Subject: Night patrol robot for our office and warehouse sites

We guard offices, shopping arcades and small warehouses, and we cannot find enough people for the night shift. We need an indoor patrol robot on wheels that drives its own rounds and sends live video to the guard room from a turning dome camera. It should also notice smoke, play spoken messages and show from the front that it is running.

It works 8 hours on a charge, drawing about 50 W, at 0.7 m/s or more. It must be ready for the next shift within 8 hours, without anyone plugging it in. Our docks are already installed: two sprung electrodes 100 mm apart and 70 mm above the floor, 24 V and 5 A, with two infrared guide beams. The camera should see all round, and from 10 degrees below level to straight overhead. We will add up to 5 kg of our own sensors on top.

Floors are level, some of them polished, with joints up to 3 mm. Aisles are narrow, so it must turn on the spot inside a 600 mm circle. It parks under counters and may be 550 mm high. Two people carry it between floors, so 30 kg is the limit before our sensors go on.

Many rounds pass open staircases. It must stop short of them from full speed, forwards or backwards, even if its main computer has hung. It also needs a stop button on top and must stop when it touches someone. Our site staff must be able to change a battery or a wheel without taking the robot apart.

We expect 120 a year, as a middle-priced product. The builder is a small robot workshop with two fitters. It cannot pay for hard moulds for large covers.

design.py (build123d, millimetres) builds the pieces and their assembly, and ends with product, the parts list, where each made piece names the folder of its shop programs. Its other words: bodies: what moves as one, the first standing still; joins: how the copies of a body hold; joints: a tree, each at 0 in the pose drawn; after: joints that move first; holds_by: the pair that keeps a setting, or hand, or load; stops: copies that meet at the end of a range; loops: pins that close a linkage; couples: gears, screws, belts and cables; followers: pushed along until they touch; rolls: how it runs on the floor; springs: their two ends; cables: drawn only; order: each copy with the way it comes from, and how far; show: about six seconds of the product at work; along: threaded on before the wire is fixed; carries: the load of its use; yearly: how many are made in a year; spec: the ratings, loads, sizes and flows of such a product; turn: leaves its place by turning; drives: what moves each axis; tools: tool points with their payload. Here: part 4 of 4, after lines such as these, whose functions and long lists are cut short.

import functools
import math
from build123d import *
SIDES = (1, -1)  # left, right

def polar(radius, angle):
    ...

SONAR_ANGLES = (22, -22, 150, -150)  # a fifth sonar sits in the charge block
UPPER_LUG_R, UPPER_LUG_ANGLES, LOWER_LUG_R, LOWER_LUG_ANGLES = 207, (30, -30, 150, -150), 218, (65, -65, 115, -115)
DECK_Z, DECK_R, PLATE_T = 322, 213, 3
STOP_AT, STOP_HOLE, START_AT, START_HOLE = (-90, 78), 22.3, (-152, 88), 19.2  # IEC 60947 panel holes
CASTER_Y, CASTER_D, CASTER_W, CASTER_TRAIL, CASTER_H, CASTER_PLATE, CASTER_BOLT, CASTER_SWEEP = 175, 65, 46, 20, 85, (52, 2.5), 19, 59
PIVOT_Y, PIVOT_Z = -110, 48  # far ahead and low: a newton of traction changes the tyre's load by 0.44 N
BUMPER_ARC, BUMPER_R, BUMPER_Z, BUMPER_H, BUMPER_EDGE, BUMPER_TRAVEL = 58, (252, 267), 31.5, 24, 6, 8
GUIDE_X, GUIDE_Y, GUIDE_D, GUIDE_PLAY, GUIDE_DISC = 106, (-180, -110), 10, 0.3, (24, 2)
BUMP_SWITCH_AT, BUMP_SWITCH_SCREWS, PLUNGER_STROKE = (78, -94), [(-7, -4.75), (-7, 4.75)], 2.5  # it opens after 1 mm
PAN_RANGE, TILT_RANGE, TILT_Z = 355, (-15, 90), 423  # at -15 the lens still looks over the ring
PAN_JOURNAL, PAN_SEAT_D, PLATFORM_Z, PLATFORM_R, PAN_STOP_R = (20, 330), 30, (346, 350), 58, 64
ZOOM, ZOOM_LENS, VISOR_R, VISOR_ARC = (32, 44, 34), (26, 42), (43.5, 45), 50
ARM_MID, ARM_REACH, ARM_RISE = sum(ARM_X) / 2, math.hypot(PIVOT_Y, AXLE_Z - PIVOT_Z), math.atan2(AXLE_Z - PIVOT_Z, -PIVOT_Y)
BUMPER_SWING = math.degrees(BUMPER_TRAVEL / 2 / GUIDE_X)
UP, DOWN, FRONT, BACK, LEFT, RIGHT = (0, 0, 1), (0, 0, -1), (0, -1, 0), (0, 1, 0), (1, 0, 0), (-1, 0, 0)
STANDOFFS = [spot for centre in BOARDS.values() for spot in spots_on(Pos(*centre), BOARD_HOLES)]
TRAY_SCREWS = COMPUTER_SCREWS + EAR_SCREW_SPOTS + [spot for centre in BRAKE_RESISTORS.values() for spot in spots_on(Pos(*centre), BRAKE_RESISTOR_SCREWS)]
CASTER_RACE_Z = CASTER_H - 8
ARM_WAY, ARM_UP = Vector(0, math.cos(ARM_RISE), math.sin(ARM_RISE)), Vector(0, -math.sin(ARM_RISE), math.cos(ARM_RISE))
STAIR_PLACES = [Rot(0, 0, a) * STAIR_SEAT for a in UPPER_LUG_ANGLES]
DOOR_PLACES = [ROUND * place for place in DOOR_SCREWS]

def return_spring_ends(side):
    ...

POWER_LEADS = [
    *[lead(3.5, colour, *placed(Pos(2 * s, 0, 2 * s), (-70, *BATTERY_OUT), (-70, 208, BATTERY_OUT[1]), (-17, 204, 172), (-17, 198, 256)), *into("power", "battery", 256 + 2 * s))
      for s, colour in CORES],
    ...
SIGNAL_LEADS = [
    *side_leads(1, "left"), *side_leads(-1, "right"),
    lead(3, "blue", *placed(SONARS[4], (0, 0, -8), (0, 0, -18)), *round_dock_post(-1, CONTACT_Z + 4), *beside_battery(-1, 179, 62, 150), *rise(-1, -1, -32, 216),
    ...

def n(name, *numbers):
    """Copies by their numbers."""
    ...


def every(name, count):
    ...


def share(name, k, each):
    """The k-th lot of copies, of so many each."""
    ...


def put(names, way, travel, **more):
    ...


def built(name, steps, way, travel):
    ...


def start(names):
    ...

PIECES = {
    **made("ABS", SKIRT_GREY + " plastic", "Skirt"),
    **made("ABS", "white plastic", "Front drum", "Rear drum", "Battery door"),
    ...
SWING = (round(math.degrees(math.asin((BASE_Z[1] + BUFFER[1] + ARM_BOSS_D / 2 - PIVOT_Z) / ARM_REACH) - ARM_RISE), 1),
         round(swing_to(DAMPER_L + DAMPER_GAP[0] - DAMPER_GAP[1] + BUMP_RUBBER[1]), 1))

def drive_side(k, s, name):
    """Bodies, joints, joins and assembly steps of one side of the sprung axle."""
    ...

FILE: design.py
def caster_end(k, name):
    y = (2 * k - 3) * CASTER_Y
    return dict(
        bodies={name + " fork": n("Caster fork", k), name + " caster": n("Caster wheels", k)},
        joints=[{"name": name + " swivel", "type": "hinge", "on": "frame", "moves": name + " fork", "at": [0, y, CASTER_RACE_Z], "axis": UP},
                {"name": name + " caster", "type": "hinge", "on": name + " fork", "moves": name + " caster", "at": [0, y + CASTER_TRAIL, CASTER_D / 2], "axis": LEFT}],
        order=built(name + " support", [
            start(n("Caster bridge", k)), put(n("Caster plate", k) + n("Caster fork", k) + n("Caster wheels", k), DOWN, 70),
            put(share("Caster screw", k, 4), UP, 20),
            *[{"put": share("Caster nut", k, 4)[j::2], "path": [[0, 0, -10], [0, 50 * s, 0]]} for j, s in enumerate(SIDES)]], UP, 200))


def bumper_side(k, s, name):
    fixed, moving, way = return_spring_ends(s)
    return dict(
        bodies={name + " plunger": n("Bump plunger", k)},
        joints=[{"name": name + " bump switch", "type": "slide", "on": "frame", "moves": name + " plunger", "at": [s * BUMP_SWITCH_AT[0], BUMP_SWITCH_AT[1], BUMPER_Z],
                 "axis": BACK, "range": [-0.5, PLUNGER_STROKE]}],
        followers=[{"joint": name + " bump switch", "between": [f"Bump plunger-{k}", "Bumper carrier-1"], "toward": 1}],
        springs=[{"copy": f"Bumper spring-{k}", "from": ["frame", fixed], "to": ["bumper", moving]}])


DRIVES = [drive_side(1, 1, "left"), drive_side(2, -1, "right")]
SUPPORTS = [caster_end(1, "front"), caster_end(2, "rear")]
MODULES = DRIVES + SUPPORTS + [bumper_side(1, 1, "left"), bumper_side(2, -1, "right")]


def gathered(key, modules=MODULES):
    return [item for module in modules for item in module.get(key, ())]


def outward(angle):
    return Vector(*polar(1, angle))


CAMERA_PARTS = n("Collar") + n("Dome ring") + n("Dome") + every("Ring screw", 3) + n("Yoke") + n("Shroud") + n("Zoom block")
DECK_STEPS = [
    start(n("Deck")), put(every("Grommet", 2), UP, 16),
    put(CAMERA_PARTS, UP, 20), put(every("Collar screw", 4), DOWN, 12),
    put(n("Stop body") + n("Stop mushroom"), UP, 50), put(n("Stop nut"), DOWN, 45),
    put(n("Start body") + n("Start cap"), UP, 40), put(n("Start nut"), DOWN, 35),
    put(n("Router") + n("Router ports") + n("Antenna"), UP, 30), put(n("Converter"), UP, 30), put(every("Unit screw", 4), DOWN, 12),
    *built("depth head", [start(n("Depth bracket")), put(n("Depth camera") + n("USB plug"), FRONT, 10), put(every("Depth screw", 2), BACK, 20)], UP, 30),
    put(every("Bracket screw", 2), UP, 30)]
TRAY_STEPS = [
    start(n("Tray")), put(every("Lug nut", 4), DOWN, 5), put(every("Standoff", len(STANDOFFS)), DOWN, 12), put(every("Edge strip", 2), UP, 8),
    put(every("Damper hanger", 2), DOWN, 10), put(every("Hanger screw", 4), UP, 12),
    put(n("Power board") + n("Drive board") + n("Sensor board"), UP, 10), put(every("Board screw", len(STANDOFFS)), UP, 10),
    *built("horn", [start(n("Speaker bracket")), put(n("Speaker"), FRONT, 30), put(every("Speaker screw", 2), FRONT, 30)], UP, 60),
    put(n("Computer") + n("Smoke sensor") + n("Fan") + every("Brake resistor", 2), UP, 50), put(every("Tray screw", len(TRAY_SCREWS)) + every("Fan screw", 2), UP, 50)]
SKIRT_STEPS = [
    start(n("Skirt")), put(every("Skirt lug", 4), UP, 35),
    *[step for k, angle in enumerate(SONAR_ANGLES, 1) for step in built(f"sonar {k}", [
        start(n("Sonar pod", k)), put(n("Sonar", k), -outward(angle), 15), put(share("Sonar screw", k, 2), -outward(angle), 15)], UP, 50)]]
CHARGE_STEPS = [
    start(n("Charge block")),
    *[step for k in (1, 2) for step in built(f"contact {k}", [start(n("Charge contact", k)), put(share("Contact stud", k, 2), BACK, 24)], BACK, 24)],
    *[put(every(name, 4), FRONT, 25) for name in ("Contact sleeve", "Contact washer", "Contact nut")],
    *[put(every(name, 2), FRONT, 15) for name in ("Ring terminal", "Terminal washer", "Terminal nut")],
    put(every("Dock receiver", 2), BACK, 18), put(n("Sonar", 5), FRONT, 15), put(share("Sonar screw", 5, 2), FRONT, 15)]


def upper_lug_steps(*numbers):
    """Each lug takes its stair sensor on the bench, and then goes into its notch from inside."""
    steps = []
    for k in numbers:
        way, inward = Plane(STAIR_PLACES[k - 1]).z_dir, -outward(UPPER_LUG_ANGLES[k - 1])
        steps += built(f"stair watch {k}", [start(n("Upper lug", k)), put(n("Stair sensor", k), way, 20), put(share("Stair screw", k, 2), way, 15)], inward, 40)
    return steps


ORDER = [
    start(n("Base plate")),
    put(every("Block dowel", 4), UP, 20), put(every("Buffer", 2), UP, 20),
    put(every("Bumper disc", 4), UP, 30),
    *built("bumper bar", [start(n("Bumper carrier")), put(n("Bumper rubber"), FRONT, 30)], UP, 40),
    put(every("Bumper post", 4), UP, 30), put(every("Guide screw", 4), UP, 30),
    put(every("Bump switch", 2) + every("Bump plunger", 2), UP, 30), put(every("Switch screw", 4), UP, 30),
    put(every("Fixed spring post", 2) + every("Moving spring post", 2), UP, 30), put(every("Bumper spring", 2), UP, 30),
    *gathered("order", DRIVES), put(every("Block screw", 8), DOWN, 25),
    put(n("Cross beam"), ARM_UP, 80), put(n("Beam screw", 1, 2), LEFT, 50), put(n("Beam screw", 3, 4), RIGHT, 50),  # tightened with both arms on their buffers
    put(every("Lower post", 4) + every("Shell post", 8) + every("Dock post", 2), UP, 170),
    put(every("Post foot screw", 4) + every("Shell post screw", 8) + every("Dock post screw", 4), DOWN, 25),
    *gathered("order", SUPPORTS), put(every("Bridge screw", 8), UP, 70),
    *built("shelf", [start(n("Battery tray")), put(every("Keeper nut", 2), DOWN, 5)], UP, 110), put(n("Battery strap"), UP, 110), put(every("Strap screw", 4), UP, 110),
    *built("scanner head", [start(n("Scanner mount")), put(n("Scanner"), FRONT, 60), put(every("Scanner screw", 4), DOWN, 20)], UP, 110),
    put(every("Mount screw", 2), UP, 110),
    *built("electronics", TRAY_STEPS, UP, 60),
    put(every("Post stud", 4), UP, 30), put(every("Upper post", 4), UP, 30),
    put(n("Upper damper pin", 1), LEFT, 70), put(n("Upper damper pin", 2), RIGHT, 70),
    *built("crown", [start(n("Top plate")), put(every("Deck nut", 4), DOWN, 8)], UP, 20), put(every("Post head screw", 4), UP, 20),
    *built("skirt", SKIRT_STEPS, UP, 310),
    *built("charge pad", CHARGE_STEPS, UP, 50), put(every("Charge block sleeve", 2), BACK, 30), put(every("Charge block screw", 2), BACK, 40),
    *built("front cover", [
        start(n("Front drum")), *upper_lug_steps(1, 2), put(n("Lower lug", 1, 2), BACK, 220),
        *built("lamp", [start(n("Lamp lens")), put(n("Lamp board"), BACK, 10), put(every("Lamp screw", 2), BACK, 12)], BACK, 30)], FRONT, 260),
    *built("rear cover", [
        start(n("Rear drum")), *upper_lug_steps(3, 4), put(n("Lower lug", 3, 4), FRONT, 220), put(n("Main switch"), BACK, 25),
        *[put(n("Door nut", k), Plane(place).z_dir, 15) for k, place in enumerate(DOOR_PLACES, 1)]], BACK, 260),
    put(every("Upper lug sleeve", 4) + every("Lower lug sleeve", 4), UP, 240), put(every("Upper lug screw", 4) + every("Lower lug screw", 4), UP, 240),
    put(every("Seam tab", 2), UP, 40), put(n("Seam screw", 1, 2), LEFT, 15), put(n("Seam screw", 3, 4), RIGHT, 15),
    put(n("Battery"), BACK, 240),
    *built("keeper", [start(n("Battery keeper")), put(n("Battery pad"), FRONT, 10)], BACK, 90), put(every("Keeper screw", 2), UP, 20),
    put(n("Shoulder"), UP, 90),
    *built("deck", DECK_STEPS, UP, 60), put(every("Deck screw", 4), UP, 25),
    put(n("Battery door"), BACK, 30), *[put(n("Door screw", k), Plane(place).z_dir, 20) for k, place in enumerate(DOOR_PLACES, 1)],
    *gathered("wheel_order", DRIVES)]

product = {
    "name": "Indoor security patrol robot with dome camera",
    "yearly": 120,
    "pieces": PIECES,
    "bodies": {
        "frame": n("Base plate"),
        "axle": n("Cross beam") + gathered("axle"),
        **{name: members for module in MODULES for name, members in module["bodies"].items()},
        "bumper": n("Bumper carrier") + n("Bumper rubber") + every("Moving spring post", 2),
        "pan": n("Yoke") + n("Shroud"),
        "tilt": n("Zoom block"),
        "stop button": n("Stop mushroom"),
        "start button": n("Start cap")},
    "joins": [
        *gathered("joins"),
        *[[nut, "Top plate-1", "press"] for nut in every("Deck nut", 4)],
        *[[part, "Tray-1", "press"] for part in every("Lug nut", 4) + every("Standoff", len(STANDOFFS))],
        *[[nut, "Battery tray-1", "press"] for nut in every("Keeper nut", 2)],
        *[[strip, "Tray-1", "snap"] for strip in every("Edge strip", 2)],
        *[[stud, f"Charge contact-{k}", "press"] for k in (1, 2) for stud in share("Contact stud", k, 2)],
        *[[patch, "Skirt-1", "glue"] for patch in every("Sonar pod", 4) + every("Skirt lug", 4)],
        *[[part, drum, "glue"] for k, drum in ((1, "Front drum-1"), (2, "Rear drum-1")) for part in share("Upper lug", k, 2) + share("Lower lug", k, 2)],
        ["Lamp lens-1", "Front drum-1", "glue"], ["Main switch-1", "Rear drum-1", "snap"], ["Bumper rubber-1", "Bumper carrier-1", "glue"],
        ["Battery pad-1", "Battery keeper-1", "glue"],
        *[[grommet, "Deck-1", "snap"] for grommet in every("Grommet", 2)],
        *[[dowel, "Base plate-1", "press"] for dowel in every("Block dowel", 4)],
        *[[nut, "Rear drum-1", "crimp"] for nut in every("Door nut", 4)],
        *[[eye, "Charge block-1", "glue"] for eye in every("Dock receiver", 2)]],
    "joints": [
        {"name": "bumper", "type": "turn-slide", "on": "frame", "moves": "bumper", "at": [0, GUIDE_Y[1], BUMPER_Z], "axis": BACK, "about": UP,
         "range": {"slide": [0, BUMPER_TRAVEL], "turn": [-BUMPER_SWING, BUMPER_SWING]}, "after": {"bumper.slide": BUMPER_TRAVEL / 2}},
        {"name": "suspension", "type": "hinge", "on": "frame", "moves": "axle", "at": [ARM_MID, PIVOT_Y, PIVOT_Z], "axis": LEFT, "range": SWING},
        *gathered("joints"),
        {"name": "pan", "type": "hinge", "on": "frame", "moves": "pan", "at": [0, 0, PLATFORM_Z[0]], "axis": UP, "range": [-PAN_RANGE / 2, PAN_RANGE / 2]},
        {"name": "tilt", "type": "hinge", "on": "pan", "moves": "tilt", "at": [0, 0, TILT_Z], "axis": RIGHT, "range": TILT_RANGE},
        {"name": "stop button", "type": "slide", "on": "frame", "moves": "stop button", "at": [*STOP_AT, DECK_Z + 5], "axis": DOWN, "range": [0, 4],
         "holds_by": ["Stop mushroom-1", "Stop body-1"]},
        {"name": "start button", "type": "slide", "on": "frame", "moves": "start button", "at": [*START_AT, DECK_Z], "axis": DOWN, "range": [0, 2],
         "holds_by": "hand"}],  # its own spring brings it back
    "stops": [*gathered("stops"), *[{"joint": "bumper.slide", "at": end, "between": ["Bumper carrier-1", "Bumper post-2"]} for end in (0, BUMPER_TRAVEL)],
              *[{"joint": "pan", "at": s * PAN_RANGE / 2, "between": ["Yoke-1", "Collar-1"]} for s in SIDES],
              *[{"joint": "tilt", "at": end, "between": ["Zoom block-1", "Yoke-1"]} for end in TILT_RANGE],
              {"joint": "stop button", "at": 4, "between": ["Stop mushroom-1", "Stop body-1"]}, {"joint": "start button", "at": 2, "between": ["Start cap-1", "Start body-1"]}],
    "loops": gathered("loops"),
    "couples": gathered("couples"),
    "followers": gathered("followers"),
    "springs": gathered("springs"),
    "drives": [*gathered("drives"),
               {"joint": "pan", "by": ["Collar-1", "Yoke-1"], "rated": 0.15, "peak": 0.22, "speed": 60},
               {"joint": "tilt", "by": ["Yoke-1", "Zoom block-1"], "rated": 0.05, "peak": 0.065, "speed": 40}],
    "tools": [{"on": "Zoom block-1", "at": [0, -ZOOM_LENS[1], TILT_Z], "payload_kg": 0}],
    "rolls": {"along": FRONT, "wheels": [["left wheel", "Tyre-1"], ["right wheel", "Tyre-2"], ["front caster", "Caster wheels-1"], ["rear caster", "Caster wheels-2"]]},
    # Supply rails
    #   24 V, 15 A fuse on the pack, behind the battery door: battery > power board > main switch > power board.
    #   24 V control, 0.25 A slow fuse: stop button > start button and holding contact > coils of the drive relay and, by the yellow lead, the brake relay.
    #   24 V drive, 8 A: drive relay > drive board, whose capacitors are charged through 47 ohms once the stop button is released.
    #   12 V, 2 A, twice: power board converters > computer, 1.25 A; scanner, fan and dome camera, 1.25 A together.
    #   5 V, 1 A: power board converter > sensor board > sonars, stair sensors, bump switches, dock receivers, smoke sensor, lamp board.
    #   24 V deck, 3 A fuse: power board > deck converter > 12 V > router, which the dome camera reaches by its white Ethernet lead.
    # Drivers and inputs
    #   Wheel motors, 2.2 A rated, 3.6 A peak for 2 s: a 0.2 ohm H-bridge each on the drive board, red leads; the controller reads both currents and holds the speed to 0.72 m/s.
    #   On a stop, a bridge's fault or with no supply, the brake relay puts each winding across its 4.7 ohm 50 W resistor, brown leads.
    #   That stops the robot on a floor and bears its being pushed; it is not to be parked on a ramp. Each start tests the brake by the encoders.
    #   Stair sensors and bump switches: sensor board, which pulses the orange run lead on each pass of its loop while all six read well.
    #   A drop, a bump, a broken lead (pulled to 0 V, or to 5 V at a switch) or a hung controller ends the pulses, and the relay falls 10 ms later,
    #   without the computer. The sensor board also reads the battery's voltage and the dock's, through its supply lead.
    #   At rest after a drop or a bump, the computer may ask the sensor board for one retreat: the pulses return for 3 s, while the robot backs
    #   away from the tripped sensors at 0.1 m/s. Any other sensor still ends them, and they go on after that only if all six read well again.
    #   It docks backward at 0.03 m/s onto the dock's sprung electrodes, and stops on the dock's voltage or after 0.2 s of stall; the dock posts take the thrust.
    #   Wheel encoders: drive board, grey leads. Drive and sensor boards, depth camera: computer by USB. Scanner, router: computer by Ethernet.
    #   Pan, tilt and zoom: the dome camera's own drivers, commanded over Ethernet. Speaker: computer.
    # Plugs; leads of unlike voltage or purpose take unlike ones
    #   24 V: battery XT60, drive XT30, charge Mini-Fit 2, main switch VH 4, deck VH 3, motors VH 2, brake resistors MC 2.
    #   24 V control, all Micro-Fit: stop 2 x 1, start 1 x 3, brake 2 x 2.   12 V: computer EH 3; scanner, fan and dome camera EH 2.
    #   5 V: bump XH 2, sonar XH 3, logic XH 4, dock XH 5, lamp PH 2, stair PH 3, run PH 4, smoke PH 5, encoders PH 6.
    "cables": POWER_LEADS + SIGNAL_LEADS,
    "order": ORDER,
    "show": [{"move": {"roll": 400}, "seconds": 1.6}, {"light": True, "seconds": 0.3}, {"move": {"pan": 100, "tilt": 30}, "seconds": 1.2},
             {"move": {"pan": -100, "tilt": 70}, "seconds": 1.6}, {"move": {"pan": 0, "tilt": 0}, "seconds": 1},
             {"move": {"bumper.slide": BUMPER_TRAVEL / 2, "bumper.turn": BUMPER_SWING}, "seconds": 0.3}, {"move": {"bumper.slide": BUMPER_TRAVEL, "bumper.turn": 0}, "seconds": 0.3},
             {"move": {"bumper.slide": 0, "roll": 0}, "seconds": 1.6}],
    "carries": [{"on": ["Deck-1"], "newtons": 50}],
    "spec": {"grams": 25000, "volts": 24, "watts": 50, "run_hours": 8, "size": [None, None, 477]},
}
